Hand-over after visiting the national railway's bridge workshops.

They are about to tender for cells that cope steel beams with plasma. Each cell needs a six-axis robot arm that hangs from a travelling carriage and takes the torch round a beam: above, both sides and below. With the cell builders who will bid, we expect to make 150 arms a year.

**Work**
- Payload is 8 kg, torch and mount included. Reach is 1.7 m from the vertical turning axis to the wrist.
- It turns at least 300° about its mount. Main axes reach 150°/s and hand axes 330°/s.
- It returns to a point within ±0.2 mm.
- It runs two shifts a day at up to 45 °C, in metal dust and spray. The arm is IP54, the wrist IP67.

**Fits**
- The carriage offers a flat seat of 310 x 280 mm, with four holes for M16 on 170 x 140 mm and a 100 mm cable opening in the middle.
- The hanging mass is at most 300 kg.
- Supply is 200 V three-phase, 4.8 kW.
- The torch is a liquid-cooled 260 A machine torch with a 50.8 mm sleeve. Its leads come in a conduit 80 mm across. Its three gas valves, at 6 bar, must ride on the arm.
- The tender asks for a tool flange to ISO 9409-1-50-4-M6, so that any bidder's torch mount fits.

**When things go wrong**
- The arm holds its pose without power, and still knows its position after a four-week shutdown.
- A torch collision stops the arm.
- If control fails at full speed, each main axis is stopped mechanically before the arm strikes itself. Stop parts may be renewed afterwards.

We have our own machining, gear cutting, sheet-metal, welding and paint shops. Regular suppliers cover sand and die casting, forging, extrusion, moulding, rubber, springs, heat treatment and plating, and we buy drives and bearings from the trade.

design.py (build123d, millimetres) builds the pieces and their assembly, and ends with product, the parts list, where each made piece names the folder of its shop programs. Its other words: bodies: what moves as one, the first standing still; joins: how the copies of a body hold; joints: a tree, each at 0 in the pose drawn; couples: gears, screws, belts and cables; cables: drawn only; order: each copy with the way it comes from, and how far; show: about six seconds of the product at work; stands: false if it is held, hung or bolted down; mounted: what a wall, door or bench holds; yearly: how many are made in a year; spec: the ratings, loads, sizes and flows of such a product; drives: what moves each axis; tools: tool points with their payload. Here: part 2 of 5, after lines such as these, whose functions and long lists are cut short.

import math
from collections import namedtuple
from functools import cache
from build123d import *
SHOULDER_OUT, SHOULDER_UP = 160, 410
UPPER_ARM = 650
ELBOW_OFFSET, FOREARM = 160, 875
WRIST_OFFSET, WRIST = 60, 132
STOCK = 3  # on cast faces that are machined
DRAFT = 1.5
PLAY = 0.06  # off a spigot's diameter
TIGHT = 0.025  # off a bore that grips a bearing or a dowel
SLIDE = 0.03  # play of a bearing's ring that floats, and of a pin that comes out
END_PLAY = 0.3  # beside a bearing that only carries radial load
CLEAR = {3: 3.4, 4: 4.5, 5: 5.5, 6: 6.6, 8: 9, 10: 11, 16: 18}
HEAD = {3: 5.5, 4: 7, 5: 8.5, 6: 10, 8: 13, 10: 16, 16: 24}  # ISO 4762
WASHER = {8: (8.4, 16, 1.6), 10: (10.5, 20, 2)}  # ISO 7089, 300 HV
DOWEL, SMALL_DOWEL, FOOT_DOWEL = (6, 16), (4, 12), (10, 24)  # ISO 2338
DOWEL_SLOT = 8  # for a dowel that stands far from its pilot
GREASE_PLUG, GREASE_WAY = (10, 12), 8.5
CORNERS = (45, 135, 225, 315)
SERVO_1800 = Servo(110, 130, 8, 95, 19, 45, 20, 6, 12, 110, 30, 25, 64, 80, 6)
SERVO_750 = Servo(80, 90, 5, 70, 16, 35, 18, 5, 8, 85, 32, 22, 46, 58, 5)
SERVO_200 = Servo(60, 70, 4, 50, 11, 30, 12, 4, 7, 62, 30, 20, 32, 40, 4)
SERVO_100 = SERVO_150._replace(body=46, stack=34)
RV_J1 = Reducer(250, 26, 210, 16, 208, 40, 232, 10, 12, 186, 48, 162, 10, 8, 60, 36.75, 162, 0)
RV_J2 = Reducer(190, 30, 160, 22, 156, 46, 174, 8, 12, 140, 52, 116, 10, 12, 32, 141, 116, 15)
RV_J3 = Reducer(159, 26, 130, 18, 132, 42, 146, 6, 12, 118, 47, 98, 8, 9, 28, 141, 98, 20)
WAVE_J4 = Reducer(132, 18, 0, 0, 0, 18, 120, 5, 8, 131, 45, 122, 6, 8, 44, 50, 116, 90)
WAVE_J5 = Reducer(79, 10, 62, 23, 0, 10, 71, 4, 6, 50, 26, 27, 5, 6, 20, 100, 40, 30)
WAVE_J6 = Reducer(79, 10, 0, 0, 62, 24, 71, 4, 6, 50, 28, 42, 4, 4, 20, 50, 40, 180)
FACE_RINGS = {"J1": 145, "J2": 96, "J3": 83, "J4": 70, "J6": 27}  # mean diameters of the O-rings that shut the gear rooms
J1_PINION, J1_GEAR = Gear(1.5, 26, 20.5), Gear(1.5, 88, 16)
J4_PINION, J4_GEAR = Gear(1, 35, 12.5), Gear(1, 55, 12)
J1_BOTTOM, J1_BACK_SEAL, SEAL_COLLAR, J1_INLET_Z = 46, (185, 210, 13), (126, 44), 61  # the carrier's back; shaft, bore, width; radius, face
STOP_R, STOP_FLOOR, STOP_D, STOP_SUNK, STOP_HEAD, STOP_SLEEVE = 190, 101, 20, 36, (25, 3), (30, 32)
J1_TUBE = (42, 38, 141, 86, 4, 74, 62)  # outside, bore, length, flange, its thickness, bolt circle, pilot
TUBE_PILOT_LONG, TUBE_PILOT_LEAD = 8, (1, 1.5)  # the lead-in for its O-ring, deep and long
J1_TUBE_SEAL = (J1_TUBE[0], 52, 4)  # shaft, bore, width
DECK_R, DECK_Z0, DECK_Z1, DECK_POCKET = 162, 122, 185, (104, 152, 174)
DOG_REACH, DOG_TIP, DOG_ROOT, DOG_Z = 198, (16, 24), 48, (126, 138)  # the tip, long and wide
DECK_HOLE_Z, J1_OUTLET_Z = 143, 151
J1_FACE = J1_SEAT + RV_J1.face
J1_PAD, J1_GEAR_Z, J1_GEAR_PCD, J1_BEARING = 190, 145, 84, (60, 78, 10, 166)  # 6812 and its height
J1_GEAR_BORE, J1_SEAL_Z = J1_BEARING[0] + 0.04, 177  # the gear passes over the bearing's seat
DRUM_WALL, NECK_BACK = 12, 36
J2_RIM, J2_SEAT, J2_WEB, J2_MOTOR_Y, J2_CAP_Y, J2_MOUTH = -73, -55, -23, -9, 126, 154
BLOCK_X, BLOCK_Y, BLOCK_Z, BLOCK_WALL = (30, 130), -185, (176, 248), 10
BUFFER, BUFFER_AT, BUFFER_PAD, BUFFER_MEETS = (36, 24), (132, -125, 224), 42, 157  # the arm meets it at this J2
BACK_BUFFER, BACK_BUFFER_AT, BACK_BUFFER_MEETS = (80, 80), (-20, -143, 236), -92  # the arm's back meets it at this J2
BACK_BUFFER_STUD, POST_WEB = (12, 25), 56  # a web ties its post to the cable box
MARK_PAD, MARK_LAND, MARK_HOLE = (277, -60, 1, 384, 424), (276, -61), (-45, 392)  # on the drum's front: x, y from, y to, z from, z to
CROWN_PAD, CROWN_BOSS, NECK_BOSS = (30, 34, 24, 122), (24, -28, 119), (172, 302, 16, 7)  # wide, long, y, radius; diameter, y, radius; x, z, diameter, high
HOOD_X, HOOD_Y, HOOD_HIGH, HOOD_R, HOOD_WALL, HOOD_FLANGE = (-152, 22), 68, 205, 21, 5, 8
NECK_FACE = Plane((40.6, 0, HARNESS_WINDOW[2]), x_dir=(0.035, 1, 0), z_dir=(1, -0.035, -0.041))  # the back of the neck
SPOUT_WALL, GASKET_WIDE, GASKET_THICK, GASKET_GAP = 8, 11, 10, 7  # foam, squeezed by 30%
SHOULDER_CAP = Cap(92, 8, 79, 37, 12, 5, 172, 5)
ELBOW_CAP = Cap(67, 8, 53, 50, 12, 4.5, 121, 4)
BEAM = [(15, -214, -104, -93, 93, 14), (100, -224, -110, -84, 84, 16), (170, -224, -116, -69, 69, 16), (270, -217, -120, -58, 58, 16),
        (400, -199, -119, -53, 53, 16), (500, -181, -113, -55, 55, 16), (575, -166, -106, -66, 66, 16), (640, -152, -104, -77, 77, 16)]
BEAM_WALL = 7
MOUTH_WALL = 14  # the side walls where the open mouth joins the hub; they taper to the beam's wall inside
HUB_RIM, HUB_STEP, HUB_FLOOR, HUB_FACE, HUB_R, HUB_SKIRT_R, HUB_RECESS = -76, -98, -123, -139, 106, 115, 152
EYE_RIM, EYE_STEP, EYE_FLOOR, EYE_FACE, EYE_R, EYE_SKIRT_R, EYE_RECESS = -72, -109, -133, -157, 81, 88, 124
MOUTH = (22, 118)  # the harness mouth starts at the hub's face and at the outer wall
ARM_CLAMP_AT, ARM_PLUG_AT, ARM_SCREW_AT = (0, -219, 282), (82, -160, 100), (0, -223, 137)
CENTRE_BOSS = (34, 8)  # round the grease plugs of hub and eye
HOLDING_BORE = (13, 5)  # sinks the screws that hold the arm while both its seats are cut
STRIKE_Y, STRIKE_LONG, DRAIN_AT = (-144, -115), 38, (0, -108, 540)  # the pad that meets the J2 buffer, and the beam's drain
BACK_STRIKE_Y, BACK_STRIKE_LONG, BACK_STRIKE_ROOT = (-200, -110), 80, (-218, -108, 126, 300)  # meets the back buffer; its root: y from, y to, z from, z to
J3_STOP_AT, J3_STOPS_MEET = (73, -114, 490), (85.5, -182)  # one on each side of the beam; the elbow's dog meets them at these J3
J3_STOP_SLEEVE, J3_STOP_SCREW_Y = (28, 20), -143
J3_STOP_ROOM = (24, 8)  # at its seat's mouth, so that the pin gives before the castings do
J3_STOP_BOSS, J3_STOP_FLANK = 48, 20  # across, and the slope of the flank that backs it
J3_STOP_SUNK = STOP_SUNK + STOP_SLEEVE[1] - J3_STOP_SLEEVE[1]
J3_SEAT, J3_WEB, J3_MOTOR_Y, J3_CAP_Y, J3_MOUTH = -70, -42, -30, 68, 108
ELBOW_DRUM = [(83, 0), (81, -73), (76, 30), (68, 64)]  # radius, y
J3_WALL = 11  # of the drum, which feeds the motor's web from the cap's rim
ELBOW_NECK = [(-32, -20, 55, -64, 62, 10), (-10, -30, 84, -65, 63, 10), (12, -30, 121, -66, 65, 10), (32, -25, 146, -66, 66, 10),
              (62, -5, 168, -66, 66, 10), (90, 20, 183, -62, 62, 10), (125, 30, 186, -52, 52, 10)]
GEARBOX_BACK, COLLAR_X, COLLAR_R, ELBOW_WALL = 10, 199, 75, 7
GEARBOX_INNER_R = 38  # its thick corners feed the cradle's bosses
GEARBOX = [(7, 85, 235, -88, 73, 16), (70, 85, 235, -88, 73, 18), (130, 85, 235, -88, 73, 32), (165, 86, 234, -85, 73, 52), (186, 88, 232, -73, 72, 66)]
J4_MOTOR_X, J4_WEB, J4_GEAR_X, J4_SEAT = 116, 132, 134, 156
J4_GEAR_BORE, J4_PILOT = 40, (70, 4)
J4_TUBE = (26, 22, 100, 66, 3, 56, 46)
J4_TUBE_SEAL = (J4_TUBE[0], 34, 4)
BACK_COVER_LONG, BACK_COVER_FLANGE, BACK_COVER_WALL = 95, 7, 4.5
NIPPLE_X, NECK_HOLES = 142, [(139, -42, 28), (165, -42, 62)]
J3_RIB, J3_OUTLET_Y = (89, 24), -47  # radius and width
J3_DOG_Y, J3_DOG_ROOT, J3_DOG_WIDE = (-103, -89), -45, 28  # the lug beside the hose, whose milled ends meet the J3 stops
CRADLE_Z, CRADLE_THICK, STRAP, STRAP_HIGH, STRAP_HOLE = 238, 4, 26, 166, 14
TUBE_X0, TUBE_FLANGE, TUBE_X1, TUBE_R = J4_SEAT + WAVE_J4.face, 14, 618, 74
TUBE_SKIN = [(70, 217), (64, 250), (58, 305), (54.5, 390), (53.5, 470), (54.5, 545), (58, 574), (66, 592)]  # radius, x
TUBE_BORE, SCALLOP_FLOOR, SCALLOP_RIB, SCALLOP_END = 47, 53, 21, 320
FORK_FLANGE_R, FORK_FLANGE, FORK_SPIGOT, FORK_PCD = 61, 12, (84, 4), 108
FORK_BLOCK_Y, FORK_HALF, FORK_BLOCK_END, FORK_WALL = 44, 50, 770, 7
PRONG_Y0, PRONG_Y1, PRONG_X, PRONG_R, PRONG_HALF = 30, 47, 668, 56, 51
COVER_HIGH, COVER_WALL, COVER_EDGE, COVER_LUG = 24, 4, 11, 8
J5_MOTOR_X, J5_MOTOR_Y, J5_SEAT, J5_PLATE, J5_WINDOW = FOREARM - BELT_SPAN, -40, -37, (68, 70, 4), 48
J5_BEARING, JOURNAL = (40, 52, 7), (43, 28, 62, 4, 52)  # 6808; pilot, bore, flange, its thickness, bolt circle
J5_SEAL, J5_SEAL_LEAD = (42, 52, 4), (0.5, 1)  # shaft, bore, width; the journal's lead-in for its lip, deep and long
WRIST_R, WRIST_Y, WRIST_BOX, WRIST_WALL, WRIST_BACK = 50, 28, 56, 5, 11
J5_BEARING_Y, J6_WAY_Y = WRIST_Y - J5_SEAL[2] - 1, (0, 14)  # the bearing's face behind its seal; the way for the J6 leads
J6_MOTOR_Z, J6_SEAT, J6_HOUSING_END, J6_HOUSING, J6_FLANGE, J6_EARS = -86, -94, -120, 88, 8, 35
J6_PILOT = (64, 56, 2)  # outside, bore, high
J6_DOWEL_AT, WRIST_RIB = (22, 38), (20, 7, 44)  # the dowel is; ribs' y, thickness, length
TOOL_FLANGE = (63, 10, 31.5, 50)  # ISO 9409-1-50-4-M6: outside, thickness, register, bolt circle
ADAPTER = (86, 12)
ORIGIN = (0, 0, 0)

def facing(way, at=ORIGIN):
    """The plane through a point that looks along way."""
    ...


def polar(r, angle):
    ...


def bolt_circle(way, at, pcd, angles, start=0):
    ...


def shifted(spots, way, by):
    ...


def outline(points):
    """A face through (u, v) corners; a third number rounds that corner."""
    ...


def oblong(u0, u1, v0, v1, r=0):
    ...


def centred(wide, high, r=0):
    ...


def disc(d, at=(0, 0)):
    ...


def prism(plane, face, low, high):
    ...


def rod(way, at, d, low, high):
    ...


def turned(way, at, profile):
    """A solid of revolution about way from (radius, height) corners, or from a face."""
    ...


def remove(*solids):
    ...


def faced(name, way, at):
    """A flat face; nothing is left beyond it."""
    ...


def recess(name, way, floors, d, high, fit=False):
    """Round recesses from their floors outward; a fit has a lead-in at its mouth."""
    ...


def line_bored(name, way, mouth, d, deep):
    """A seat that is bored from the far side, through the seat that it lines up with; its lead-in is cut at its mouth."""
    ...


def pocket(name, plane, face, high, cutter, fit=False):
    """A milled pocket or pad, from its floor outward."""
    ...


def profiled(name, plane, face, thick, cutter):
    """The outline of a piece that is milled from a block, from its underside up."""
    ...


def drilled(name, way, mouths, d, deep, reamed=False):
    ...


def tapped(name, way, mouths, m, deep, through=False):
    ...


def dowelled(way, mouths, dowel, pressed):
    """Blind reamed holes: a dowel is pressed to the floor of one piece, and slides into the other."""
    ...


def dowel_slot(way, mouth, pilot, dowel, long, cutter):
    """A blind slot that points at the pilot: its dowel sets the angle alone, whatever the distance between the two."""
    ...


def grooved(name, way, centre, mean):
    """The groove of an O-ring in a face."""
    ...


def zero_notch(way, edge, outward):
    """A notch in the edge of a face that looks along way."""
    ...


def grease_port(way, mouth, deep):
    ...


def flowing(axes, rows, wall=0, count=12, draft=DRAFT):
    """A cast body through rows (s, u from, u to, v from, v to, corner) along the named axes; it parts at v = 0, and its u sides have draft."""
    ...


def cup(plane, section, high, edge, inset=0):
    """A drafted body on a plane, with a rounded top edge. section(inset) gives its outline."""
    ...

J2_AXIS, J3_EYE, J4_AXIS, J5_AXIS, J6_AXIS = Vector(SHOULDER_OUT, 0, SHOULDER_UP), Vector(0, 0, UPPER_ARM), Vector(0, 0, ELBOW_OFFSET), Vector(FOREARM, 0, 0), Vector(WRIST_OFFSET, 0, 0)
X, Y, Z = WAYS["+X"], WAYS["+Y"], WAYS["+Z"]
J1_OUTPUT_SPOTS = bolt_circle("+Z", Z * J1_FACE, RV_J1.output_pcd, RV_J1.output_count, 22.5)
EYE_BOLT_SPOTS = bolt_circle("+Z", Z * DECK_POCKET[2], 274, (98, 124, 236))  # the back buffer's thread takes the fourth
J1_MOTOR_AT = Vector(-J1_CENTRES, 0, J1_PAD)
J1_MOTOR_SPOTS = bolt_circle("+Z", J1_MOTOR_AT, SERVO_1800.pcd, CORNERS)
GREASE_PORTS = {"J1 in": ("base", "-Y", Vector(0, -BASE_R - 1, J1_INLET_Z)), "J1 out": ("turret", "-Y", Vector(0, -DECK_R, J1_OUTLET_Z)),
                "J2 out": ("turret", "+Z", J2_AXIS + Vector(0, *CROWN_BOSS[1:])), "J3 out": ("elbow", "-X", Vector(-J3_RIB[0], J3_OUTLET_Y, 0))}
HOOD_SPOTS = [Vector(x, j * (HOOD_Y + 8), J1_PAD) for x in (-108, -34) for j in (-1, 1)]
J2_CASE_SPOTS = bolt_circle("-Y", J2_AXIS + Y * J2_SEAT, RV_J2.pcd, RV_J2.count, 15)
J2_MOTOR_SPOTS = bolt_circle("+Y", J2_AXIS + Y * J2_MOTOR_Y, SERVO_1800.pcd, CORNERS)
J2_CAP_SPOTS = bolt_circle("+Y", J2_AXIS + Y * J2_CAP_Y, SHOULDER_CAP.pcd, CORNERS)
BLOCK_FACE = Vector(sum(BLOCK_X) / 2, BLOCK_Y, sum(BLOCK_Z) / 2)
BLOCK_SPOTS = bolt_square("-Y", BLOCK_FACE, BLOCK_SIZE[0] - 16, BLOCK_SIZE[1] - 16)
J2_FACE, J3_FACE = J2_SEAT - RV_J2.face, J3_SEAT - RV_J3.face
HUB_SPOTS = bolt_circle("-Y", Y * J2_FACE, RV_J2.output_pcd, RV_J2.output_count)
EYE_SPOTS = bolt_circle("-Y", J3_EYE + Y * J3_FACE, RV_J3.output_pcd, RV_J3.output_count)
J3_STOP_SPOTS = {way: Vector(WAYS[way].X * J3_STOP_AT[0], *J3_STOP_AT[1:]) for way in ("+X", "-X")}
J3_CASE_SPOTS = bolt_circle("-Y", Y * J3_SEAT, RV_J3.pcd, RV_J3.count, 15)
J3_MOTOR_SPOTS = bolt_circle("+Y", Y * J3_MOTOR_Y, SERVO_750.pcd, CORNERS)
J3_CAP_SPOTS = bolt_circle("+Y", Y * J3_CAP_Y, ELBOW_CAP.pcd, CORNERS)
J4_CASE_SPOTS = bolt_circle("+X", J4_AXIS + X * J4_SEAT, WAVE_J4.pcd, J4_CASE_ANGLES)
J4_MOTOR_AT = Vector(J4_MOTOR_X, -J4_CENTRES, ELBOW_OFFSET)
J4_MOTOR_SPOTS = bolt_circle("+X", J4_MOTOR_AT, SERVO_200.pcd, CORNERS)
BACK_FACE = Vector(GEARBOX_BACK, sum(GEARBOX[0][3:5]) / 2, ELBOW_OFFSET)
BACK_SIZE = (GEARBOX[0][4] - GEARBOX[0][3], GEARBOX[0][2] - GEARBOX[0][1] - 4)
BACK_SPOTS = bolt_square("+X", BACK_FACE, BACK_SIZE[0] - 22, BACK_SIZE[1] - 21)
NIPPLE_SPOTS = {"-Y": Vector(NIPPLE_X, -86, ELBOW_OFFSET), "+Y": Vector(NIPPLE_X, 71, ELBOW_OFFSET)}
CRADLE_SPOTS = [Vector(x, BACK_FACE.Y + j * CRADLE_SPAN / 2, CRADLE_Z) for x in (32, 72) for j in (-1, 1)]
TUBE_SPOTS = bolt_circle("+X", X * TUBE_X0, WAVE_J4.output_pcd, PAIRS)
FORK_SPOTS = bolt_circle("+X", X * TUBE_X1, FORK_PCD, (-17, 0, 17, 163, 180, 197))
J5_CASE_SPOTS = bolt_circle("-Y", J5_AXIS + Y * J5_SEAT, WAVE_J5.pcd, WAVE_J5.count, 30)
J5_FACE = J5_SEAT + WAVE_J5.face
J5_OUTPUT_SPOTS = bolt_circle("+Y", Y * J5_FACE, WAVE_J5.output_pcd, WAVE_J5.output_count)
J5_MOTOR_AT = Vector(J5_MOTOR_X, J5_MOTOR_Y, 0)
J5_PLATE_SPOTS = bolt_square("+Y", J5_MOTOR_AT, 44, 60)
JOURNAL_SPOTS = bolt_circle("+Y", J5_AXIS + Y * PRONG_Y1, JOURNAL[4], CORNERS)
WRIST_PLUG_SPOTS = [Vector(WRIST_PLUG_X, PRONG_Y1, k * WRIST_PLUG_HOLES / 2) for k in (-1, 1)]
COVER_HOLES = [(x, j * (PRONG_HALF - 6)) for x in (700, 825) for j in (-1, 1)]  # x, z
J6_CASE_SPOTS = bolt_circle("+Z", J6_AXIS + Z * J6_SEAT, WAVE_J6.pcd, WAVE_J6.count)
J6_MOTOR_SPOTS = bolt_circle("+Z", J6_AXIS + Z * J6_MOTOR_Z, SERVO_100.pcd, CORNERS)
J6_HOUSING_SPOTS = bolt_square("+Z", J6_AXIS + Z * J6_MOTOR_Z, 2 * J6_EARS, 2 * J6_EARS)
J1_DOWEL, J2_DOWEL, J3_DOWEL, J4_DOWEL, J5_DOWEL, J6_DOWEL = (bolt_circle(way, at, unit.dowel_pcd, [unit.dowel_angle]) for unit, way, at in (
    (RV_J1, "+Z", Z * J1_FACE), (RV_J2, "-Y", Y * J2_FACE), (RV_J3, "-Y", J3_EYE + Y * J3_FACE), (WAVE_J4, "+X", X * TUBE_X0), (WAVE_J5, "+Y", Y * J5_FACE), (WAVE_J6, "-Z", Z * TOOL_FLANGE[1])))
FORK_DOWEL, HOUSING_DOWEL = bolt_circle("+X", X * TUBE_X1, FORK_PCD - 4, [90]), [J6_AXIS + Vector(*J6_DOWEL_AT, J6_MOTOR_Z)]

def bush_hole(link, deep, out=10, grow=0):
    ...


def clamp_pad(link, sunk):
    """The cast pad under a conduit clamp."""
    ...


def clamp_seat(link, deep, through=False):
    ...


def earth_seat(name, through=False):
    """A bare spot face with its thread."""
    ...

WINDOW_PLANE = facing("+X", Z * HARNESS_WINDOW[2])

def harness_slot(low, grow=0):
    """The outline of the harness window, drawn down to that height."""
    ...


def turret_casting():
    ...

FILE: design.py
@cache
def make_turret():
    bore, outside, wide, bearing_z = J1_BEARING
    gear_room = J1_GEAR.module * (J1_GEAR.teeth + 2) + 4
    with BuildPart() as turret:
        add(turret_casting())
        faced("underside", "-Z", Z * DECK_Z0)
        recess("J1 output seat", "-Z", [Z * J1_FACE], RV_J1.output, J1_FACE - DECK_Z0, fit=True)
        recess("gear room", "-Z", [Z * bearing_z], gear_room, bearing_z - DECK_Z0)
        recess("centre gear's bearing", "-Z", [Z * (bearing_z + wide + END_PLAY)], outside + SLIDE, wide + END_PLAY, fit=True)  # its outer ring floats
        recess("bearing relief", "-Z", [Z * J1_SEAL_Z], outside - 6, 6)
        recess("cable tube's seal", "-Z", [Z * (J1_SEAL_Z + J1_TUBE_SEAL[2])], *J1_TUBE_SEAL[1:], fit=True)
        recess("cable tube", "-Z", [Z * (J1_BOTTOM + J1_TUBE[2] - J1_TUBE[4] + 1)], J1_TUBE[0] + 1, 8)
        recess("cable way", "-Z", [Z * (J1_PAD + 3)], J1_TUBE[1], 14)
        tapped("J1 output", "-Z", J1_OUTPUT_SPOTS, RV_J1.output_screw, 20)
        grooved("J1 output's O-ring", "-Z", Z * J1_FACE, FACE_RINGS["J1"])
        dowel_slot("-Z", J1_DOWEL[0], Z * J1_FACE, DOWEL, DOWEL_SLOT, 4)
        zero_notch("-Z", (DOG_REACH, 0, DOG_Z[0]), "+X")
        tapped("eye bolts for lifting", "-Z", EYE_BOLT_SPOTS, 8, DECK_Z1 - DECK_POCKET[2], through=True)
        pocket("motor and hood pad", Plane.XY.offset(J1_PAD), oblong(HOOD_X[0] - 14, HOOD_X[1] + 2, -98, 98, 11), 5, 20)
        recess("J1 motor spigot", "+Z", [J1_MOTOR_AT - Z * 5], SERVO_1800.spigot, 5, fit=True)
        recess("pinion room", "+Z", [J1_MOTOR_AT - Z * 58], 47, 56)
        tapped("J1 motor", "+Z", J1_MOTOR_SPOTS, SERVO_1800.screw, 16)
        tapped("hood", "+Z", HOOD_SPOTS, 6, 10)
        grease_port(*GREASE_PORTS["J1 out"][1:], 68)
        earth_seat("turret", through=True)
        recess("back buffer's seat", "+Z", [BACK_BUFFER_AT], BACK_BUFFER[0] + 8, STOCK + 2)
        tapped("back buffer", "+Z", [BACK_BUFFER_AT], BACK_BUFFER_STUD[0], BACK_BUFFER_STUD[1] + 3)
        faced("cable box", "-Y", BLOCK_FACE)
        tapped("cable box cover", "-Y", BLOCK_SPOTS, 4, 9)
        recess("drum rim", "-Y", [J2_AXIS + Y * J2_RIM], 2 * HUB_SKIRT_R + 8, 5)
        recess("J2 case seat", "-Y", [J2_AXIS + Y * J2_SEAT], RV_J2.outer + 2, J2_SEAT - J2_RIM + 1)
        recess("J2 case bore", "-Y", [J2_AXIS + Y * J2_WEB], RV_J2.spigot, J2_WEB - J2_SEAT, fit=True)
        recess("J2 motor spigot", "-Y", [J2_AXIS + Y * (J2_MOTOR_Y + 4)], SERVO_1800.spigot, J2_MOTOR_Y + 4 - J2_WEB, fit=True)
        tapped("J2 case", "-Y", J2_CASE_SPOTS, RV_J2.screw, 18)
        tapped("J2 motor", "-Y", shifted(J2_MOTOR_SPOTS, "+Y", J2_WEB - J2_MOTOR_Y), SERVO_1800.screw, J2_MOTOR_Y - J2_WEB + STOCK, through=True)
        zero_notch("-Y", (MARK_LAND[0], J2_RIM, SHOULDER_UP), "+X")
        grease_port(*GREASE_PORTS["J2 out"][1:], CROWN_BOSS[2] - RV_J2.spigot / 2 + 1)
        recess("cap seat", "+Y", [J2_AXIS + Y * J2_CAP_Y], 2 * SHOULDER_CAP.flange_r + 14, 5)
        recess("J2 motor seat", "+Y", [J2_AXIS + Y * J2_MOTOR_Y], J2_MOUTH - 1, 6)
        tapped("shoulder cap", "+Y", J2_CAP_SPOTS, SHOULDER_CAP.screw, 9)
        pocket("buffer seat", facing("+X", BUFFER_AT), centred(BUFFER_PAD + 10, BUFFER_PAD + 10, 11), 3, 20)
        tapped("buffer", "+X", [BUFFER_AT], 8, BUFFER_AT[0] - BLOCK_X[1] + BLOCK_WALL, through=True)
        drilled("pin holes", "+X", [(MARK_PAD[0], *MARK_HOLE), (DECK_R, 0, DECK_HOLE_Z)], 4.2, 5)
    return turret.part


def hood_section(inset):
    return oblong(HOOD_X[0] + inset, HOOD_X[1] - inset, -HOOD_Y + inset, HOOD_Y - inset, HOOD_R - inset / 2)


@cache
def hood_casting():
    floor = Plane.XY.offset(J1_PAD - STOCK)
    with BuildPart() as casting:
        add(cup(floor, hood_section, HOOD_HIGH + STOCK, 14))
        add([prism(floor, oblong(p.X - 9, p.X + 9, p.Y - 8 - 6 * (p.Y > 0), p.Y + 8 + 6 * (p.Y < 0), 7), 0, HOOD_FLANGE + STOCK) for p in HOOD_SPOTS])
        add(prism(WINDOW_PLANE, harness_slot(J1_PAD - STOCK, SPOUT_WALL), HOOD_X[1] - 6, NECK_BACK + 5) - prism(NECK_FACE, centred(200, 200), -GASKET_GAP, 20))
        add(clamp_pad("turret", 8))
        remove(cup(floor.offset(-1), hood_section, HOOD_HIGH + STOCK + 1 - HOOD_WALL, 9, HOOD_WALL))
        remove(prism(WINDOW_PLANE, harness_slot(DECK_Z1 - 5), HOOD_X[1] - 20, NECK_BACK + 6))
    return casting.part


@cache
def make_hood():
    with BuildPart() as hood:
        add(hood_casting())
        faced("rim", "-Z", Z * J1_PAD)
        drilled("screws", "-Z", HOOD_SPOTS, CLEAR[6], HOOD_FLANGE + 2)
        clamp_seat("turret", 10, through=True)
    return hood.part


@cache
def cap_casting(cap):
    lean = math.tan(math.radians(3)) * cap.high
    with BuildPart() as casting:
        add(turned("+Z", ORIGIN, [(cap.r - cap.wall, -2), (cap.flange_r, -2), (cap.flange_r - 0.5, cap.flange + 1, 2), (cap.r, cap.flange + 1, 2), (cap.r - lean, cap.high, cap.edge),
                                  (0, cap.high), (0, cap.high - cap.wall), (cap.r - cap.wall - lean, cap.high - cap.wall, cap.edge - cap.wall)]))
    return casting.part


def motor_cap(cap):
    spots = bolt_circle("+Z", ORIGIN, cap.pcd, CORNERS)
    with BuildPart() as piece:
        add(cap_casting(cap))
        faced("rim", "-Z", ORIGIN)
        drilled("screws", "-Z", spots, CLEAR[cap.screw], cap.flange + 2)
        recess("screw seats", "+Z", shifted(spots, "+Z", cap.flange - 2), HEAD[cap.screw] + 1.5, 8)
    return piece.part


@cache
def make_shoulder_cap():
    return motor_cap(SHOULDER_CAP)


@cache
def make_elbow_cap():
    return motor_cap(ELBOW_CAP)


# ---------------------------------------------------------------- upper arm
def hub_room(reducer, seat, rim, inset):
    """The room for a reducer's case, its screw heads and its nose, along Y."""
    step, face = seat - reducer.flange - reducer.screw - 2, seat - reducer.face + 4
    return [(0, rim + 10), (reducer.outer / 2 + 2 - inset, rim + 10), (reducer.outer / 2 + 2 - inset, step + inset), (reducer.nose / 2 + 2 - inset, step + inset),
            (reducer.nose / 2 + 2 - inset, face + inset), (0, face + inset)]


def strike_pad():
    """A ramp on the beam whose top lies square to the J2 buffer where they meet."""
    face = (Vector(BUFFER_AT) + X * BUFFER[1] - J2_AXIS).rotate(Axis.Y, -BUFFER_MEETS)
    top = Plane((face.X, 0, face.Z), x_dir=Y, z_dir=(-X).rotate(Axis.Y, -BUFFER_MEETS))
    root = oblong(STRIKE_Y[0] - 16, STRIKE_Y[1] + 2, face.Z - STRIKE_LONG, face.Z + 3 * STRIKE_LONG, 5)
    return Solid.make_loft([(Plane.YZ * root).outer_wire(), (top * oblong(*STRIKE_Y, -STRIKE_LONG / 2, STRIKE_LONG / 2, 3)).outer_wire()], ruled=True)


def back_strike_pad():
    """A pad across the beam's back, from wall to wall, whose top lies square to the back buffer where they meet."""
    face = (Vector(BACK_BUFFER_AT) + Z * BACK_BUFFER[1] - J2_AXIS).rotate(Axis.Y, -BACK_BUFFER_MEETS)
    top = Plane((face.X, 0, face.Z), x_dir=Y, z_dir=Z.rotate(Axis.Y, -BACK_BUFFER_MEETS))
    sections = Plane.YZ * oblong(*BACK_STRIKE_ROOT, 5), top * oblong(*BACK_STRIKE_Y, -BACK_STRIKE_LONG / 2, BACK_STRIKE_LONG / 2, 8)
    return Solid.make_loft([section.outer_wire() for section in sections], ruled=True)


def j3_stop_bosses():
    """A band across the beam's inner wall, which ends in a boss on each side."""
    (x, y, z), r, lean = J3_STOP_AT, J3_STOP_BOSS / 2, math.tan(math.radians(DRAFT))
    tip, low = x + r, z - r * math.tan(math.radians(45 - J3_STOP_FLANK / 2))
    face, back = y + STOCK, y - J3_STOP_SUNK - BEAM_WALL
    side = [(0, low - tip * math.tan(math.radians(J3_STOP_FLANK)), 0), (tip, low, r - 4), (tip, z + r, r - 4), (0, z + r + lean * tip, 0)]
    plan = [(0, back - lean * tip, 0), (tip + 1, back, 0), (tip + 1, face, 0), (0, face + lean * tip, 0)]
    side, plan = (outline(half + [(-u, v, corner) for u, v, corner in half[-2:0:-1]]) for half in (side, plan))
    return prism(Plane.XZ, side, 0, -2 * back) & prism(Plane.XY, plan, 0, UPPER_ARM)

@cache
def upper_arm_casting():
    more = MOUTH_WALL - BEAM_WALL
    at_mouth = [(z, y0, y1, x0 + more, x1 - more, r) for z, y0, y1, x0, x1, r in ((5, *BEAM[0][1:]), BEAM[1])]
    with BuildPart() as casting:
        add(flowing("ZYX", BEAM, count=16))
        add([clamp_pad("upper arm", 8), strike_pad(), back_strike_pad(), j3_stop_bosses()])
        remove(flowing("ZYX", [*at_mouth, *BEAM[2:-2], (552, -171, -108, -61, 61, 16)], BEAM_WALL, count=14))
        remove(prism(Plane.YZ, outline([(HUB_FACE + 3, 0), (HUB_FACE + 3, MOUTH[0]), (-190, MOUTH[1] - 34, 60), (-232, MOUTH[1]), (-232, 0)]), -110, 110))
        add(turned("+Y", ORIGIN, [(0, HUB_RIM + STOCK), (HUB_SKIRT_R, HUB_RIM + STOCK), (HUB_SKIRT_R - 1, HUB_STEP, 5), (HUB_R, HUB_STEP - 2, 3), (HUB_R - 1, HUB_FACE + 2, 14), (0, HUB_FACE - 2)]))
        add(turned("+Y", J3_EYE, [(0, EYE_RIM + STOCK), (EYE_SKIRT_R, EYE_RIM + STOCK), (EYE_SKIRT_R - 1, EYE_STEP, 8), (EYE_R, EYE_STEP - 9, 8), (EYE_R - 1, EYE_FACE + 2, 12), (0, EYE_FACE - 2)]))
        for centre, reducer, seat, rim, floor, across in ((ORIGIN, RV_J2, J2_SEAT, HUB_RIM, HUB_FLOOR, HUB_RECESS), (J3_EYE, RV_J3, J3_SEAT, EYE_RIM, EYE_FLOOR, EYE_RECESS)):
            remove(turned("+Y", centre, hub_room(reducer, seat, rim, STOCK)))
            remove(turned("+Y", centre, [(0, seat - reducer.face - 6), (22, seat - reducer.face - 6, 3), (28, seat - reducer.face + 8), (0, seat - reducer.face + 8)]))  # relief
            boss_r, boss = CENTRE_BOSS[0] / 2, floor - CENTRE_BOSS[1]
            remove(turned("+Y", centre, [(0, boss), (boss_r, boss, 2), (boss_r + 1, floor - 2, 2), (across / 2, floor - 2, 3), (across / 2 + 3, floor - 42), (0, floor - 42)]))
        remove(bush_hole("upper arm", 18), turned("+X", ARM_PLUG_AT, [(0, 0), (12, 0), (15, 10), (0, 10)]))
    return casting.part


@cache
def make_upper_arm():
    with BuildPart() as arm:
        add(upper_arm_casting())
        faced("eye rim", "+Y", Y * EYE_RIM)
        recess("hub rim", "+Y", [Y * HUB_RIM], 2 * HUB_SKIRT_R + 14, 5)
        for name, centre, reducer, seat, rim, floor, o_ring, spots in (("hub", Vector(), RV_J2, J2_SEAT, HUB_RIM, HUB_FLOOR, FACE_RINGS["J2"], HUB_SPOTS),
                                                                       ("eye", J3_EYE, RV_J3, J3_SEAT, EYE_RIM, EYE_FLOOR, FACE_RINGS["J3"], EYE_SPOTS)):
            room, face = hub_room(reducer, seat, rim, 0), seat - reducer.face
            recess(f"{name}, room for the case", "+Y", [centre + Y * room[2][1]], 2 * room[2][0], rim - room[2][1] + 1)
            recess(f"{name}, room for the nose", "+Y", [centre + Y * room[4][1]], 2 * room[4][0], rim - room[4][1])
            recess("output seat", "+Y", [centre + Y * face], reducer.output, 4, fit=True)
            grooved("output's O-ring", "+Y", centre + Y * face, o_ring)
            drilled(f"{name} screws", "+Y", spots, CLEAR[reducer.output_screw], face - floor + 3)
            recess(f"{name}, screw seats", "-Y", [p + Y * (floor - face) for p in spots], WASHER[reducer.output_screw][1] + 1, 4)
            tapped("grease plug", "-Y", [centre + Y * (floor - CENTRE_BOSS[1])], GREASE_PLUG[0], face - floor + CENTRE_BOSS[1] - 6, through=True)
        recess("room for holding screws", "+Y", shifted(HUB_SPOTS[::2], "-Y", HOLDING_BORE[1]), HOLDING_BORE[0], HOLDING_BORE[1] + 4 + STOCK)
        dowel_slot("+Y", J2_DOWEL[0], Y * J2_FACE, DOWEL, DOWEL_SLOT, 4)
        dowel_slot("+Y", J3_DOWEL[0], J3_EYE + Y * J3_FACE, DOWEL, DOWEL_SLOT, 4)
        zero_notch("+Y", (0, HUB_RIM, -HUB_SKIRT_R), "-Z")
        zero_notch("+Y", (-EYE_SKIRT_R, EYE_RIM, UPPER_ARM), "-X")
        recess("J3 stop's face", "+Y", J3_STOP_SPOTS.values(), J3_STOP_BOSS + 6, 2 * STOCK)
        recess("J3 stop's room", "+Y", shifted(J3_STOP_SPOTS.values(), "-Y", J3_STOP_ROOM[1]), *J3_STOP_ROOM, fit=True)
        recess("J3 stop's seat", "+Y", shifted(J3_STOP_SPOTS.values(), "-Y", J3_STOP_SUNK), STOP_D, J3_STOP_SUNK - J3_STOP_ROOM[1], fit=True)
        for way, p in J3_STOP_SPOTS.items():
            tapped("J3 stop's screw", way, shifted([(p.X, J3_STOP_SCREW_Y, p.Z)], way, J3_STOP_BOSS / 2), 8, (J3_STOP_BOSS - STOP_D) / 2 + 2, through=True)
        drilled("drain", "+Y", [DRAIN_AT], 6, BEAM_WALL + 3)
        earth_seat("upper arm")
        recess("blanking screw's seat", "-Y", [ARM_SCREW_AT], 12, 3)
        tapped("blanking screw", "-Y", [ARM_SCREW_AT], 6, BEAM_WALL, through=True)
        clamp_seat("upper arm", 15, through=True)
        tapped("spare thread", "+X", [ARM_PLUG_AT], 6, MOUTH_WALL, through=True)
    return arm.part


# ---------------------------------------------------------------- elbow
def j3_dog_faces():
    """At the foot of each face of the dog, where a stop's sleeve touches it: a plane whose X points at the stop, and whose Z at the upper arm."""
    planes = []
    for p, meets in zip(J3_STOP_SPOTS.values(), J3_STOPS_MEET):
        pin = (Vector(p.X, J3_DOG_Y[1], p.Z) - J3_EYE).rotate(Axis.Y, -meets)
        way = (Y * meets).cross(pin).normalized()
        planes.append(Plane(pin - way * J3_STOP_SLEEVE[0] / 2, x_dir=way, z_dir=-Y))
    return planes


def j3_dog():
    """A bar on the gearbox's side, from face to face."""
    corners = [face.from_local_coords((STOCK, j * J3_DOG_WIDE / 2)) for face in j3_dog_faces() for j in (-1, 1)]
    top = Plane.XZ.offset(-J3_DOG_Y[0]) * outline([(p.X, p.Z, 4) for p in corners[::-1]])
    bar = Solid.extrude_taper(top, Y * (J3_DOG_ROOT - J3_DOG_Y[0]), -DRAFT)
    return bar.fillet(3, bar.faces().sort_by(Axis.Y)[0].edges())


@cache
def elbow_casting():
    (mid_r, _), (seat_r, seat_y), waist, (cap_r, cap_y) = ELBOW_DRUM
    with BuildPart() as casting:
        add(flowing("XZY", GEARBOX, count=10))
        add(turned("+X", J4_AXIS, [(0, 150), (COLLAR_R - 4, 150), (COLLAR_R + 1, 180, 20), (COLLAR_R, COLLAR_X + STOCK), (0, COLLAR_X + STOCK)]))
        add(flowing("ZXY", ELBOW_NECK, count=12, draft=3))
        add(turned("+Y", ORIGIN, [(0, seat_y), (seat_r, seat_y), (mid_r, 0), (*waist, 100), (cap_r, cap_y), (cap_r - 0.5, J3_CAP_Y + STOCK), (0, J3_CAP_Y + STOCK)]))
        add(clamp_pad("elbow", 19))
        extrude(Plane.XZ * oblong(-J3_RIB[0] - 1, -seat_r + 6, -J3_RIB[1] / 2, J3_RIB[1] / 2, 3), -seat_y, taper=1.1)  # for the grease outlet and the zero notch
        add([rod("+Z", p, 20, -9, 2) for p in CRADLE_SPOTS])
        add(j3_dog())
        remove(prism(facing("+X", BACK_FACE), centred(BACK_SIZE[0] - 2 * ELBOW_WALL, BACK_SIZE[1] - 12, GEARBOX_INNER_R), -10, J4_MOTOR_X - STOCK - GEARBOX_BACK))
        throat = outline([(20, 10), (75, -2, 8), (132, 36, 16), (150, 72, 8), (108, 78, 4), (108, 105), (30, 105)])
        remove(prism(Plane.XZ, throat, -57, 57) - rod("+Y", ORIGIN, 2 * mid_r, -80, J3_MOTOR_Y - 2))
        remove(turned("+Y", ORIGIN, [(0, -80), (RV_J3.spigot / 2 - STOCK, -80), (RV_J3.spigot / 2 - STOCK, J3_WEB, 3), (32, J3_WEB), (32, J3_MOTOR_Y + STOCK),
                                     (54, J3_MOTOR_Y + STOCK), (57, J3_MOTOR_Y - 1), (mid_r - J3_WALL - 1, J3_MOTOR_Y - 1, 6), (mid_r - J3_WALL, 0), (waist[0] - J3_WALL, waist[1]),
                                     (cap_r - J3_WALL + 2, 54, 3), (J3_MOUTH / 2, 55), (J3_MOUTH / 2, 80), (0, 80)]))
        remove(turned("+X", J4_AXIS, [(0, J4_WEB + STOCK), (27, J4_WEB + STOCK), (27, J4_SEAT + STOCK), (WAVE_J4.outer / 2 - STOCK, J4_SEAT + STOCK), (WAVE_J4.outer / 2 - STOCK, 210), (0, 210)]))
        remove(bush_hole("elbow", 20))
    return casting.part


@cache
def make_elbow_housing():
    with BuildPart() as housing:
        add(elbow_casting())
        faced("collar", "+X", X * COLLAR_X)
        recess("J4 output ring's room", "+X", [J4_AXIS + X * (J4_SEAT + 12)], WAVE_J4.outer + 3, COLLAR_X - J4_SEAT)
        recess("J4 unit's seat", "+X", [J4_AXIS + X * J4_SEAT], WAVE_J4.outer, 12, fit=True)
        recess("gear room", "+X", [J4_AXIS + X * J4_WEB], J4_GEAR.module * (J4_GEAR.teeth + 2) + 4, J4_SEAT - J4_WEB + 1)
        grooved("J4 unit's O-ring", "+X", J4_AXIS + X * J4_SEAT, FACE_RINGS["J4"])
        zero_notch("+X", (COLLAR_X, 0, ELBOW_OFFSET + COLLAR_R), "+Z")
        recess("cable tube's seal", "+X", [J4_AXIS + X * (J4_WEB - J4_TUBE_SEAL[2])], *J4_TUBE_SEAL[1:], fit=True)
        recess("cable tube", "+X", [J4_AXIS + X * (J4_MOTOR_X - 4)], J4_TUBE[0] + 1, J4_WEB - J4_MOTOR_X + 5)
        drilled("J4 unit's screws", "+X", J4_CASE_SPOTS, CLEAR[WAVE_J4.screw], J4_SEAT - J4_MOTOR_X + STOCK)
        back = facing("-X", BACK_FACE)
        pocket("back cover's seat", back, centred(BACK_SIZE[0] + 24, BACK_SIZE[1] + 6, 11), 5, 20)
        pocket("J4 motor seat", back.offset(GEARBOX_BACK - J4_MOTOR_X), centred(BACK_SIZE[0] - 2 * ELBOW_WALL - 1, BACK_SIZE[1] - 13, GEARBOX_INNER_R - 0.5), 5, 20)
        recess("J4 motor spigot", "-X", [J4_MOTOR_AT + X * 4], SERVO_200.spigot, 4, fit=True)
        pinion_room = SERVO_200.reach + 3.5  # blind, so that the unit's seat is whole
        recess("pinion room", "-X", [J4_MOTOR_AT + X * pinion_room], J4_PINION.module * (J4_PINION.teeth + 2) + 3, pinion_room - 4)
        recess("room for the pinion's screw", "-X", [J4_MOTOR_AT + X * (pinion_room + SERVO_200.tip_screw)], 10, SERVO_200.tip_screw + 1)
        tapped("J4 motor", "-X", J4_MOTOR_SPOTS, SERVO_200.screw, 11)
        tapped("back cover", "-X", BACK_SPOTS, 5, 11)
        recess("J3 case seat and room for the eye", "-Y", [Y * J3_SEAT], 2 * EYE_SKIRT_R + 6, 20)
        recess("J3 case bore", "-Y", [Y * (J3_SEAT + RV_J3.back + 2)], RV_J3.spigot, RV_J3.back + 2, fit=True)
        recess("J3 motor spigot", "-Y", [Y * (J3_MOTOR_Y + 4)], SERVO_750.spigot, J3_MOTOR_Y + 4 - J3_WEB, fit=True)
        tapped("J3 case", "-Y", J3_CASE_SPOTS, RV_J3.screw, 16)
        tapped("J3 motor", "-Y", shifted(J3_MOTOR_SPOTS, "+Y", J3_WEB - J3_MOTOR_Y), SERVO_750.screw, J3_MOTOR_Y - J3_WEB + STOCK, through=True)
        zero_notch("-Y", (1 - J3_RIB[0], J3_SEAT, 0), "-X")
        for face in j3_dog_faces():
            pocket("J3 dog's face", face, oblong(0, J3_DOG_WIDE, -J3_DOG_WIDE, J3_DOG_WIDE, 8), J3_DOG_Y[1] - J3_DOG_Y[0] + 1, 14)
        grease_port(*GREASE_PORTS["J3 out"][1:], J3_RIB[0] - RV_J3.spigot / 2 + 6)
        recess("holes in the neck", "+X", NECK_HOLES, 6, 8)
        recess("cap seat", "+Y", [Y * J3_CAP_Y], 2 * ELBOW_CAP.flange_r + 8, 5)
        recess("J3 motor seat", "+Y", [Y * J3_MOTOR_Y], J3_MOUTH - 1, 5)
        tapped("elbow cap", "+Y", J3_CAP_SPOTS, ELBOW_CAP.screw, 8)
        clamp_seat("elbow", 11)
        for way, spot in NIPPLE_SPOTS.items():
            recess("grease nipple's seat", way, [spot], 18, 5)
            tapped("grease nipple", way, [spot], 6, 9)
            drilled("grease way", way, [spot], 4, 24 if way == "-Y" else 44)
        faced("cradle bosses", "+Z", Z * CRADLE_Z)
        tapped("cradle", "+Z", CRADLE_SPOTS, 6, 14, through=True)
    return housing.part


def back_section(inset):
    return centred(BACK_SIZE[0] - 3 - 2 * inset, BACK_SIZE[1] - 3 - 2 * inset, 50 - inset)


@cache
def back_cover_casting():
    floor, (u, v) = Plane.XY.offset(-2), (side / 2 for side in BACK_SIZE)
    flange = outline([(u, -v, 15), (u, v, 15), (-48, v, 12), (-60, v - 4, 12), (-u, v - 4, 9), (-u, -v, 15)])  # one corner clears the eye of the upper arm
    with BuildPart() as casting:
        add(cup(floor, back_section, BACK_COVER_LONG + 2, 24))
        extrude(floor * flange, BACK_COVER_FLANGE + 4, dir=Z, taper=DRAFT)
        remove(cup(floor.offset(-1), back_section, BACK_COVER_LONG + 3 - BACK_COVER_WALL, 24 - BACK_COVER_WALL, BACK_COVER_WALL))
    return casting.part


@cache
def make_back_cover():
    spots = [facing("-X", BACK_FACE).to_local_coords(p) for p in BACK_SPOTS]
    with BuildPart() as cover:
        add(back_cover_casting())
        faced("rim", "-Z", ORIGIN)
        drilled("screws", "-Z", spots, CLEAR[5], BACK_COVER_FLANGE + 2)
        recess("screw seats", "+Z", shifted(spots, "+Z", BACK_COVER_FLANGE), 10, 3)
    return cover.part


# ---------------------------------------------------------------- forearm
@cache
def tube_casting():
    x0, x1, seat = TUBE_X0 - STOCK, TUBE_X1 + STOCK, TUBE_X0 + TUBE_FLANGE + 2
    ring_r = TUBE_SKIN[-1][0]
    ends = [TUBE_SKIN[-1], (ring_r, x1), (FORK_SPIGOT[0] / 2 - STOCK, x1), (FORK_SPIGOT[0] / 2 - STOCK, TUBE_X1 - 20), (TUBE_BORE, TUBE_X1 - 34), (TUBE_BORE, seat + 14),
            (J4_PILOT[0] / 2 - STOCK, seat - 2), (J4_PILOT[0] / 2 - STOCK, x0), (TUBE_R, x0), (TUBE_R, seat - 3), TUBE_SKIN[0]]
    section = Face(Wire([Edge.make_spline([Vector(p) for p in TUBE_SKIN]), *[Edge.make_line(a, b) for a, b in zip(ends, ends[1:])]]))
    scallop = lambda floor, rib: outline([(rib, floor * math.sqrt(2) - rib, 3), (floor * math.sqrt(2) - rib, rib, 3), (95, rib + 6), (95, 95), (rib + 6, 95)])
    rows = [(seat, SCALLOP_FLOOR - 0.5, SCALLOP_RIB), (seat + 38, SCALLOP_FLOOR - 0.5, SCALLOP_RIB), (SCALLOP_END, SCALLOP_FLOOR + 6, SCALLOP_RIB + 4)]
    wedge = Solid.make_loft([(Plane.YZ.offset(x) * scallop(floor, rib)).outer_wire() for x, floor, rib in rows], ruled=True)
    with BuildPart() as casting:
        add(turned("+X", ORIGIN, section))
        remove(*[wedge.rotate(Axis.X, a) for a in (0, 90, 180, 270)])
    return casting.part


@cache
def make_forearm_tube():
    with BuildPart() as tube:
        add(tube_casting())
        faced("flange", "-X", X * TUBE_X0)
        recess("J4 pilot", "-X", [X * (TUBE_X0 + 24)], J4_PILOT[0], 24, fit=True)
        drilled("flange screws", "-X", TUBE_SPOTS, CLEAR[WAVE_J4.output_screw], TUBE_FLANGE + 2)
        dowel_slot("-X", J4_DOWEL[0], X * TUBE_X0, DOWEL, DOWEL_SLOT, 4)
        zero_notch("-X", (TUBE_X0, 0, TUBE_R), "+Z")
        faced("ring", "+X", X * TUBE_X1)
        recess("fork's seat", "+X", [X * (TUBE_X1 - 8)], FORK_SPIGOT[0], 8, fit=True)
        tapped("fork", "+X", FORK_SPOTS, 6, 15)
        dowelled("+X", FORK_DOWEL, DOWEL, pressed=True)
        for angle in CORNERS:
            way = Vector(0, *polar(1, angle))
            pocket("screw seats", facing(way, way * SCALLOP_FLOOR), oblong(TUBE_X0 + TUBE_FLANGE, TUBE_X0 + TUBE_FLANGE + 11, -26, 26, 4.2), 26, 8)
    return tube.part


def prong_outline(inset=0):
    """Side view of a prong and of its cover."""
    half, r = PRONG_HALF - inset, PRONG_R - inset
    x0, (dx, dz), blend = PRONG_X + inset, polar(r, 100), FOREARM - 62
    corner = 22 - inset
    top = [Vector(x0, half - corner), Vector(x0 + corner, half), Vector(blend, half), Vector(FOREARM + dx, dz)]
    edges = [Edge.make_line((x0, corner - half), top[0]), Edge.make_three_point_arc(top[3], (FOREARM + r, 0), (top[3].X, -dz))]
    for j in (1, -1):
        a, b, c, d = (Vector(p.X, j * p.Y) for p in top)
        edges += [Edge.make_tangent_arc(a, (0, j), b), Edge.make_line(b, c), Edge.make_spline([c, d], [Vector(1, 0), Vector(polar(1, j * 10))])]
    return Face(Wire(edges))


@cache
def fork_casting():
    x0, shoulder = TUBE_X1 - FORK_SPIGOT[1] - STOCK, TUBE_X1 + FORK_FLANGE + 2
    block = [(shoulder - 4, -FORK_BLOCK_Y + 2, FORK_BLOCK_Y - 2, 4 - FORK_HALF, FORK_HALF - 4, 16), (PRONG_X, -FORK_BLOCK_Y, FORK_BLOCK_Y, -FORK_HALF, FORK_HALF, 10),
             (FORK_BLOCK_END - 26, -FORK_BLOCK_Y, FORK_BLOCK_Y, -FORK_HALF, FORK_HALF, 10)]
    with BuildPart() as casting:
        add(flowing("XYZ", block, count=6))
        add(prism(Plane.XZ, outline([(740, -FORK_HALF + 0.3), (FORK_BLOCK_END, -FORK_HALF + 0.3, 20), (FORK_BLOCK_END, FORK_HALF - 0.3, 20), (740, FORK_HALF - 0.3)]), -36, 36))
        add(rod("+X", ORIGIN, 2 * FORK_FLANGE_R, x0 + FORK_SPIGOT[1], shoulder))
        add(rod("+X", ORIGIN, FORK_SPIGOT[0] + 2 * STOCK, x0, shoulder))
        add([prism(Plane.XZ, prong_outline(), low, high) for low, high in ((PRONG_Y0, PRONG_Y1 + STOCK), (-PRONG_Y1 - STOCK, -PRONG_Y0))])
        add(clamp_pad("forearm", 8))
        room = outline([(x0 - 5, -33), (shoulder + 6, -33), (PRONG_X - 8, FORK_WALL - FORK_HALF), (FORK_BLOCK_END - FORK_WALL, FORK_WALL - FORK_HALF, 13),
                        (FORK_BLOCK_END - FORK_WALL, FORK_HALF - FORK_WALL, 13), (PRONG_X - 8, FORK_HALF - FORK_WALL), (shoulder + 6, 33), (x0 - 5, 33)])
        remove(prism(Plane.XZ, room, -22, 22), prism(Plane.XZ, oblong(shoulder + 12, FORK_BLOCK_END - 12, -36, 36, 10), -36, 31))
        remove(prism(facing("+Y", J5_MOTOR_AT), centred(J5_WINDOW + 2, J5_WINDOW - 2, 6), -20, 30), prism(facing("+Y", J5_MOTOR_AT), centred(J5_WINDOW + 22, J5_WINDOW + 8, 8), 50, 100))
        remove(rod("+Y", J5_AXIS, WAVE_J5.spigot - 2 * STOCK, -60, 0), rod("+Y", J5_AXIS, JOURNAL[0] - 2 * STOCK, 0, 60))
    return casting.part


@cache
def make_fork():
    with BuildPart() as fork:
        add(fork_casting())
        faced("spigot's end", "-X", X * (TUBE_X1 - FORK_SPIGOT[1]))
        pocket("flange and spigot", facing("-X", X * TUBE_X1), disc(2 * FORK_FLANGE_R + 24) - disc(FORK_SPIGOT[0] - PLAY), 6, 20, fit=True)
        drilled("flange screws", "-X", FORK_SPOTS, CLEAR[6], FORK_FLANGE + 2)
        dowelled("-X", FORK_DOWEL, DOWEL, pressed=False)
        for j, way in ((-1, "-Y"), (1, "+Y")):
            side = Plane((0, j * 48, 0), x_dir=X, z_dir=Y * j)
            pocket("flange screws' seats", side.offset(-3), oblong(TUBE_X1 + FORK_FLANGE, TUBE_X1 + FORK_FLANGE + 12, -28, 28, 5.5), 20, 10)
            pocket("cover seat", side.offset(-1), oblong(PRONG_X - 12, FOREARM + PRONG_R + 12, -PRONG_R - 12, PRONG_R + 12, 11), 5, 20)
            tapped("cover", way, [(x, j * PRONG_Y1, z) for x, z in COVER_HOLES], 4, 10)
        recess("J5 unit's seat", "-Y", [J5_AXIS + Y * J5_SEAT], WAVE_J5.outer + 1, 12)
        recess("J5 unit's bore", "-Y", [J5_AXIS + Y * (1 - PRONG_Y0)], WAVE_J5.spigot, 1 - PRONG_Y0 - J5_SEAT, fit=True)
        tapped("J5 unit", "-Y", J5_CASE_SPOTS, WAVE_J5.screw, -PRONG_Y0 - J5_SEAT, through=True)
        pocket("motor plate's seat", facing("-Y", J5_MOTOR_AT), centred(J5_PLATE[0] + 6, J5_PLATE[1] + 1, 5.5), 9, 10)
        tapped("motor plate", "-Y", J5_PLATE_SPOTS, 4, 9, through=True)
        line_bored("journal's bore", "+Y", J5_AXIS + Y * PRONG_Y1, JOURNAL[0], PRONG_Y1 - PRONG_Y0 + 1)
        tapped("journal", "+Y", JOURNAL_SPOTS, 4, 10)
        tapped("wrist plug", "+Y", WRIST_PLUG_SPOTS, 4, 10)
        zero_notch("+Z", (FOREARM, PRONG_Y0, PRONG_R), "-Y")
        clamp_seat("forearm", 12, through=True)
    return fork.part


def cover_section(inset):
    return Pos(-FOREARM, 0) * prong_outline(inset + 0.5)


@cache
def side_cover_casting():
    floor = Plane.XY.offset(-2)
    with BuildPart() as casting:
        add(cup(floor, cover_section, COVER_HIGH + 2, COVER_EDGE))
        room = cup(floor.offset(-1), cover_section, COVER_HIGH + 3 - COVER_WALL, COVER_EDGE - COVER_WALL, COVER_WALL)
        bosses = [prism(Plane.XY, oblong(x - FOREARM - 9, x - FOREARM + 9, z - 9, z + 9, 8), -5, COVER_HIGH) for x, z in COVER_HOLES]
        remove(room.cut(*bosses))
    return casting.part


@cache
def make_side_cover():
    spots = [Vector(x - FOREARM, z, 0) for x, z in COVER_HOLES]
    with BuildPart() as cover:
        add(side_cover_casting())
        faced("rim", "-Z", ORIGIN)
        drilled("screws", "-Z", spots, CLEAR[4], COVER_LUG + 1)
        for p in spots:
            notch = oblong(p.X - 4.6, p.X + 4.6, min(p.Y - 4.6, p.Y * 1.35), max(p.Y + 4.6, p.Y * 1.35), 4.3)
            pocket("screw notch", Plane.XY.offset(COVER_LUG), notch, COVER_HIGH, 8)
    return cover.part


# ---------------------------------------------------------------- wrist
@cache
def wrist_casting():
    box, end = facing("-Z", J6_AXIS), -J6_MOTOR_Z + STOCK
    motor_box = prism(box, centred(WRIST_BOX, WRIST_BOX - 1, 7), -WRIST_BACK, end)
    with BuildPart() as casting:
        add(motor_box.fillet(5, motor_box.faces().sort_by(Axis.Z)[-1].edges()))
        add(turned("+Y", ORIGIN, [(0, -WRIST_Y - STOCK), (WRIST_R, -WRIST_Y - STOCK), (WRIST_R, -9, 2), (WRIST_R - 4, -6, 2), (WRIST_R - 4, 6, 2), (WRIST_R, 9, 2), (WRIST_R, WRIST_Y + STOCK), (0, WRIST_Y + STOCK)]))
        add(prism(Plane.XZ, outline([(0, -30), (40, -20), (40, J6_MOTOR_Z + 14), (26, -54, 20)]), -12, 12))  # gusset
        add(prism(box, centred(J6_HOUSING, J6_HOUSING, 12), -J6_MOTOR_Z - J6_FLANGE, end))
        (rib_y, thick, long), wall, flange = WRIST_RIB, WRIST_OFFSET + WRIST_BOX / 2, J6_MOTOR_Z + J6_FLANGE
        rib = outline([(wall - 2, flange - 1), (WRIST_OFFSET + J6_HOUSING / 2 - 1, flange - 1), (wall - 2, flange + long)])
        add([prism(Plane.XZ.offset(j * rib_y), rib, -thick / 2, thick / 2) for j in (-1, 1)])
        remove(prism(box, centred(WRIST_BOX - 2 * WRIST_WALL, WRIST_BOX - 2 * WRIST_WALL, 4), WRIST_WALL - WRIST_BACK, end + 5))
        remove(rod("+Y", ORIGIN, WAVE_J5.spigot - 4, -40, J5_FACE - 6), rod("+Y", ORIGIN, 42, J5_FACE + 11, 40))
        remove(prism(Plane.YZ, oblong(*J6_WAY_Y, -14, 2, 5), 10, 45))  # way for the J6 leads
    return casting.part

@cache
def make_wrist_body():
    bore, outside, wide = J5_BEARING
    with BuildPart() as body:
        add(wrist_casting())
        for j, way in ((-1, "-Y"), (1, "+Y")):
            recess("drum's end", way, [Y * j * WRIST_Y], 2 * WRIST_R + 16, 5)
        recess("room for the J5 unit", "-Y", [Y * (J5_FACE - 2)], WAVE_J5.spigot + 2, WRIST_Y + J5_FACE)
        recess("J5 output seat", "-Y", [Y * J5_FACE], WAVE_J5.output, 2, fit=True)
        drilled("J5 output screws", "-Y", J5_OUTPUT_SPOTS, CLEAR[WAVE_J5.output_screw], 12)
        drilled("dowel", "-Y", J5_DOWEL, SMALL_DOWEL[0] - TIGHT, 9, reamed=True)
        zero_notch("+Y", (0, WRIST_Y, WRIST_R), "+Z")
        recess("screw seat", "+Y", [Y * (J5_FACE + 8)], outside - 4, WRIST_Y - J5_FACE)
        recess("seat of bearing and seal", "+Y", [Y * (J5_BEARING_Y - wide)], outside - TIGHT, WRIST_Y - J5_BEARING_Y + wide, fit=True)
        faced("J6 flange", "-Z", Z * J6_MOTOR_Z)
        recess("J6 housing's pilot", "-Z", [J6_AXIS + Z * (J6_MOTOR_Z + J6_PILOT[2] + 0.5)], J6_PILOT[0], J6_PILOT[2] + 0.5, fit=True)
        drilled("J6 housing's screws", "-Z", J6_HOUSING_SPOTS, CLEAR[4], J6_FLANGE)
        drilled("dowel", "-Z", HOUSING_DOWEL, SMALL_DOWEL[0] + TIGHT, J6_FLANGE, reamed=True)
    return body.part


@cache
def make_j6_housing():
    end, joint, (pilot, bore, high) = J6_AXIS + Z * J6_HOUSING_END, J6_AXIS + Z * J6_MOTOR_Z, J6_PILOT
    with BuildPart() as housing:
        profiled("outline", facing("-Z", joint + Z * high), centred(J6_HOUSING, J6_HOUSING, 12), J6_MOTOR_Z + high - J6_HOUSING_END, 14)
        pocket("round nose", facing("-Z", end + Z * 10), disc(J6_HOUSING + 52) - disc(J6_HOUSING - 1), 11, 14)
        recess("J6 unit's seat", "-Z", [J6_AXIS + Z * J6_SEAT], WAVE_J6.outer, J6_SEAT - J6_HOUSING_END, fit=True)
        recess("motor spigot", "-Z", [J6_AXIS + Z * (J6_MOTOR_Z + 1)], SERVO_100.spigot, J6_MOTOR_Z - J6_SEAT + 1, fit=True)
        tapped("J6 unit", "-Z", J6_CASE_SPOTS, WAVE_J6.screw, J6_MOTOR_Z - J6_SEAT, through=True)
        tapped("motor", "-Z", shifted(J6_MOTOR_SPOTS, "+Z", J6_SEAT - J6_MOTOR_Z), SERVO_100.screw, J6_MOTOR_Z - J6_SEAT, through=True)
        pocket("joint face and pilot", facing("+Z", joint), disc(J6_HOUSING + 52) - disc(pilot - PLAY), high + 1, 14, fit=True)
        recess("motor seat", "+Z", [joint], bore, high + 1)
        tapped("wrist body", "+Z", J6_HOUSING_SPOTS, 4, 10)
        dowelled("+Z", HOUSING_DOWEL, SMALL_DOWEL, pressed=True)
        zero_notch("-Z", end + Y * (J6_HOUSING - 1) / 2, "+Y")
    return housing.part


# ---------------------------------------------------------------- turned pieces, along Z; each section runs up its outside and down its bore
def broken(section, size=0.5):
    """The section with a chamfer on each of its outer corners."""
    out = []
    for k, corner in enumerate(section):
        before, here, after = Vector(section[k - 1]), Vector(corner), Vector(section[(k + 1) % len(section)])
        if (here - before).cross(after - here).Z > 0 and corner[0]:
            out += [tuple(here + (p - here).normalized() * size)[:2] for p in (before, after)]
        else:
            out.append(corner)
    return out


def tube_section(outside, bore, length, flange, thick, _, pilot):
    plain = broken([(flange / 2, -thick), (flange / 2, 0), (outside / 2, 0), (outside / 2, length - thick), (bore / 2, length - thick), (bore / 2, -thick)])
    root, (deep, long) = plain.index((outside / 2, 0)), TUBE_PILOT_LEAD
    step = [(pilot / 2, 0), (pilot / 2, TUBE_PILOT_LONG - long), (pilot / 2 - deep, TUBE_PILOT_LONG), (outside / 2, TUBE_PILOT_LONG)]
    return plain[:root] + step + plain[root + 1:]


def journal_section():
    pilot, bore, flange, thick, _ = JOURNAL
    plain = broken([(flange / 2, -thick), (flange / 2, 0), (JOURNAL_SEAT_R, 0), (JOURNAL_SEAT_R, JOURNAL_END), (bore / 2, JOURNAL_END), (bore / 2, -thick)], 0.4)
    root, pilot_r = plain.index((JOURNAL_SEAT_R, 0)), (pilot - PLAY) / 2
    steps = [(pilot_r, 0), (pilot_r, PRONG_Y1 - PRONG_Y0), *[(JOURNAL_TRACK_R, z) for z in JOURNAL_TRACK], (JOURNAL_TRACK_R - J5_SEAL_LEAD[0], JOURNAL_SHOULDER), (JOURNAL_SEAT_R, JOURNAL_SHOULDER)]
    return plain[:root] + steps + plain[root + 1:]


def wheel_section(gear, bore, hub=()):
    tip = gear.module * (gear.teeth + 2) / 2
    top = [(hub[0] / 2, gear.width), (hub[0] / 2, gear.width + hub[1]), (bore / 2, gear.width + hub[1])] if hub else [(bore / 2, gear.width)]
    return broken([(tip, 0), (tip, gear.width), *top, (bore / 2, 0)], 0.4)


J1_TUBE_SECTION, J4_TUBE_SECTION = tube_section(*J1_TUBE), tube_section(*J4_TUBE)
J1_PINION_SECTION, J4_PINION_SECTION = wheel_section(J1_PINION, SERVO_1800.shaft), wheel_section(J4_PINION, SERVO_200.shaft)
J1_GEAR_SECTION = wheel_section(J1_GEAR, J1_GEAR_BORE, (66, J1_BEARING[3] - J1_GEAR_Z - J1_GEAR.width))  # its hub is the bearing's shoulder
J4_GEAR_SECTION = wheel_section(J4_GEAR, J4_GEAR_BORE)
JOURNAL_TRACK_R, JOURNAL_SEAT_R = J5_SEAL[0] / 2, (J5_BEARING[0] - SLIDE) / 2
JOURNAL_SHOULDER, JOURNAL_END = PRONG_Y1 - J5_BEARING_Y - END_PLAY, PRONG_Y1 - J5_BEARING_Y + J5_BEARING[2]
JOURNAL_TRACK = (PRONG_Y1 - PRONG_Y0 + 1, JOURNAL_SHOULDER - J5_SEAL_LEAD[1])  # the seal's lip runs on it
JOURNAL_SECTION = journal_section()
FLANGE_SECTION = broken([(TOOL_FLANGE[0] / 2, 0), (TOOL_FLANGE[0] / 2, TOOL_FLANGE[1]), ((WAVE_J6.bore - PLAY) / 2, TOOL_FLANGE[1]), ((WAVE_J6.bore - PLAY) / 2, TOOL_FLANGE[1] + 2.5),
                         (0, TOOL_FLANGE[1] + 2.5), (0, 0)])
STOP_TOP = STOP_SLEEVE[1] + STOP_HEAD[1]
STOP_SECTION = broken([((STOP_D - SLIDE) / 2, -STOP_SUNK), ((STOP_D - SLIDE) / 2, STOP_SLEEVE[1]), (STOP_HEAD[0] / 2, STOP_SLEEVE[1]), (STOP_HEAD[0] / 2, STOP_TOP), (0, STOP_TOP), (0, -STOP_SUNK)])
ADAPTER_PILOT = (36, 3)
ADAPTER_SECTION = broken([(ADAPTER[0] / 2, -ADAPTER[1]), (ADAPTER[0] / 2, 0), (ADAPTER_PILOT[0] / 2, 0), (ADAPTER_PILOT[0] / 2, -ADAPTER_PILOT[1] - 1), (6.5, -ADAPTER_PILOT[1] - 1), (6.5, -ADAPTER[1])], 0.8)


def keyway(servo, low, high):
    return prism(Plane.XY, oblong(0, keyway_top(servo), -servo.key / 2, servo.key / 2), low, high)


def keyway_top(servo):
    return (servo.shaft + servo.key) / 2 - 0.2


def cable_tube(section, sizes, screw):
    with BuildPart() as tube:
        add(turned("+Z", ORIGIN, section))
        drilled("screws", "-Z", bolt_circle("+Z", Z * -sizes[4], sizes[5], 3), CLEAR[screw], sizes[4])
    return tube.part


@cache
def make_j1_cable_tube():
    return cable_tube(J1_TUBE_SECTION, J1_TUBE, 4)


@cache
def make_j4_cable_tube():
    return cable_tube(J4_TUBE_SECTION, J4_TUBE, 3)
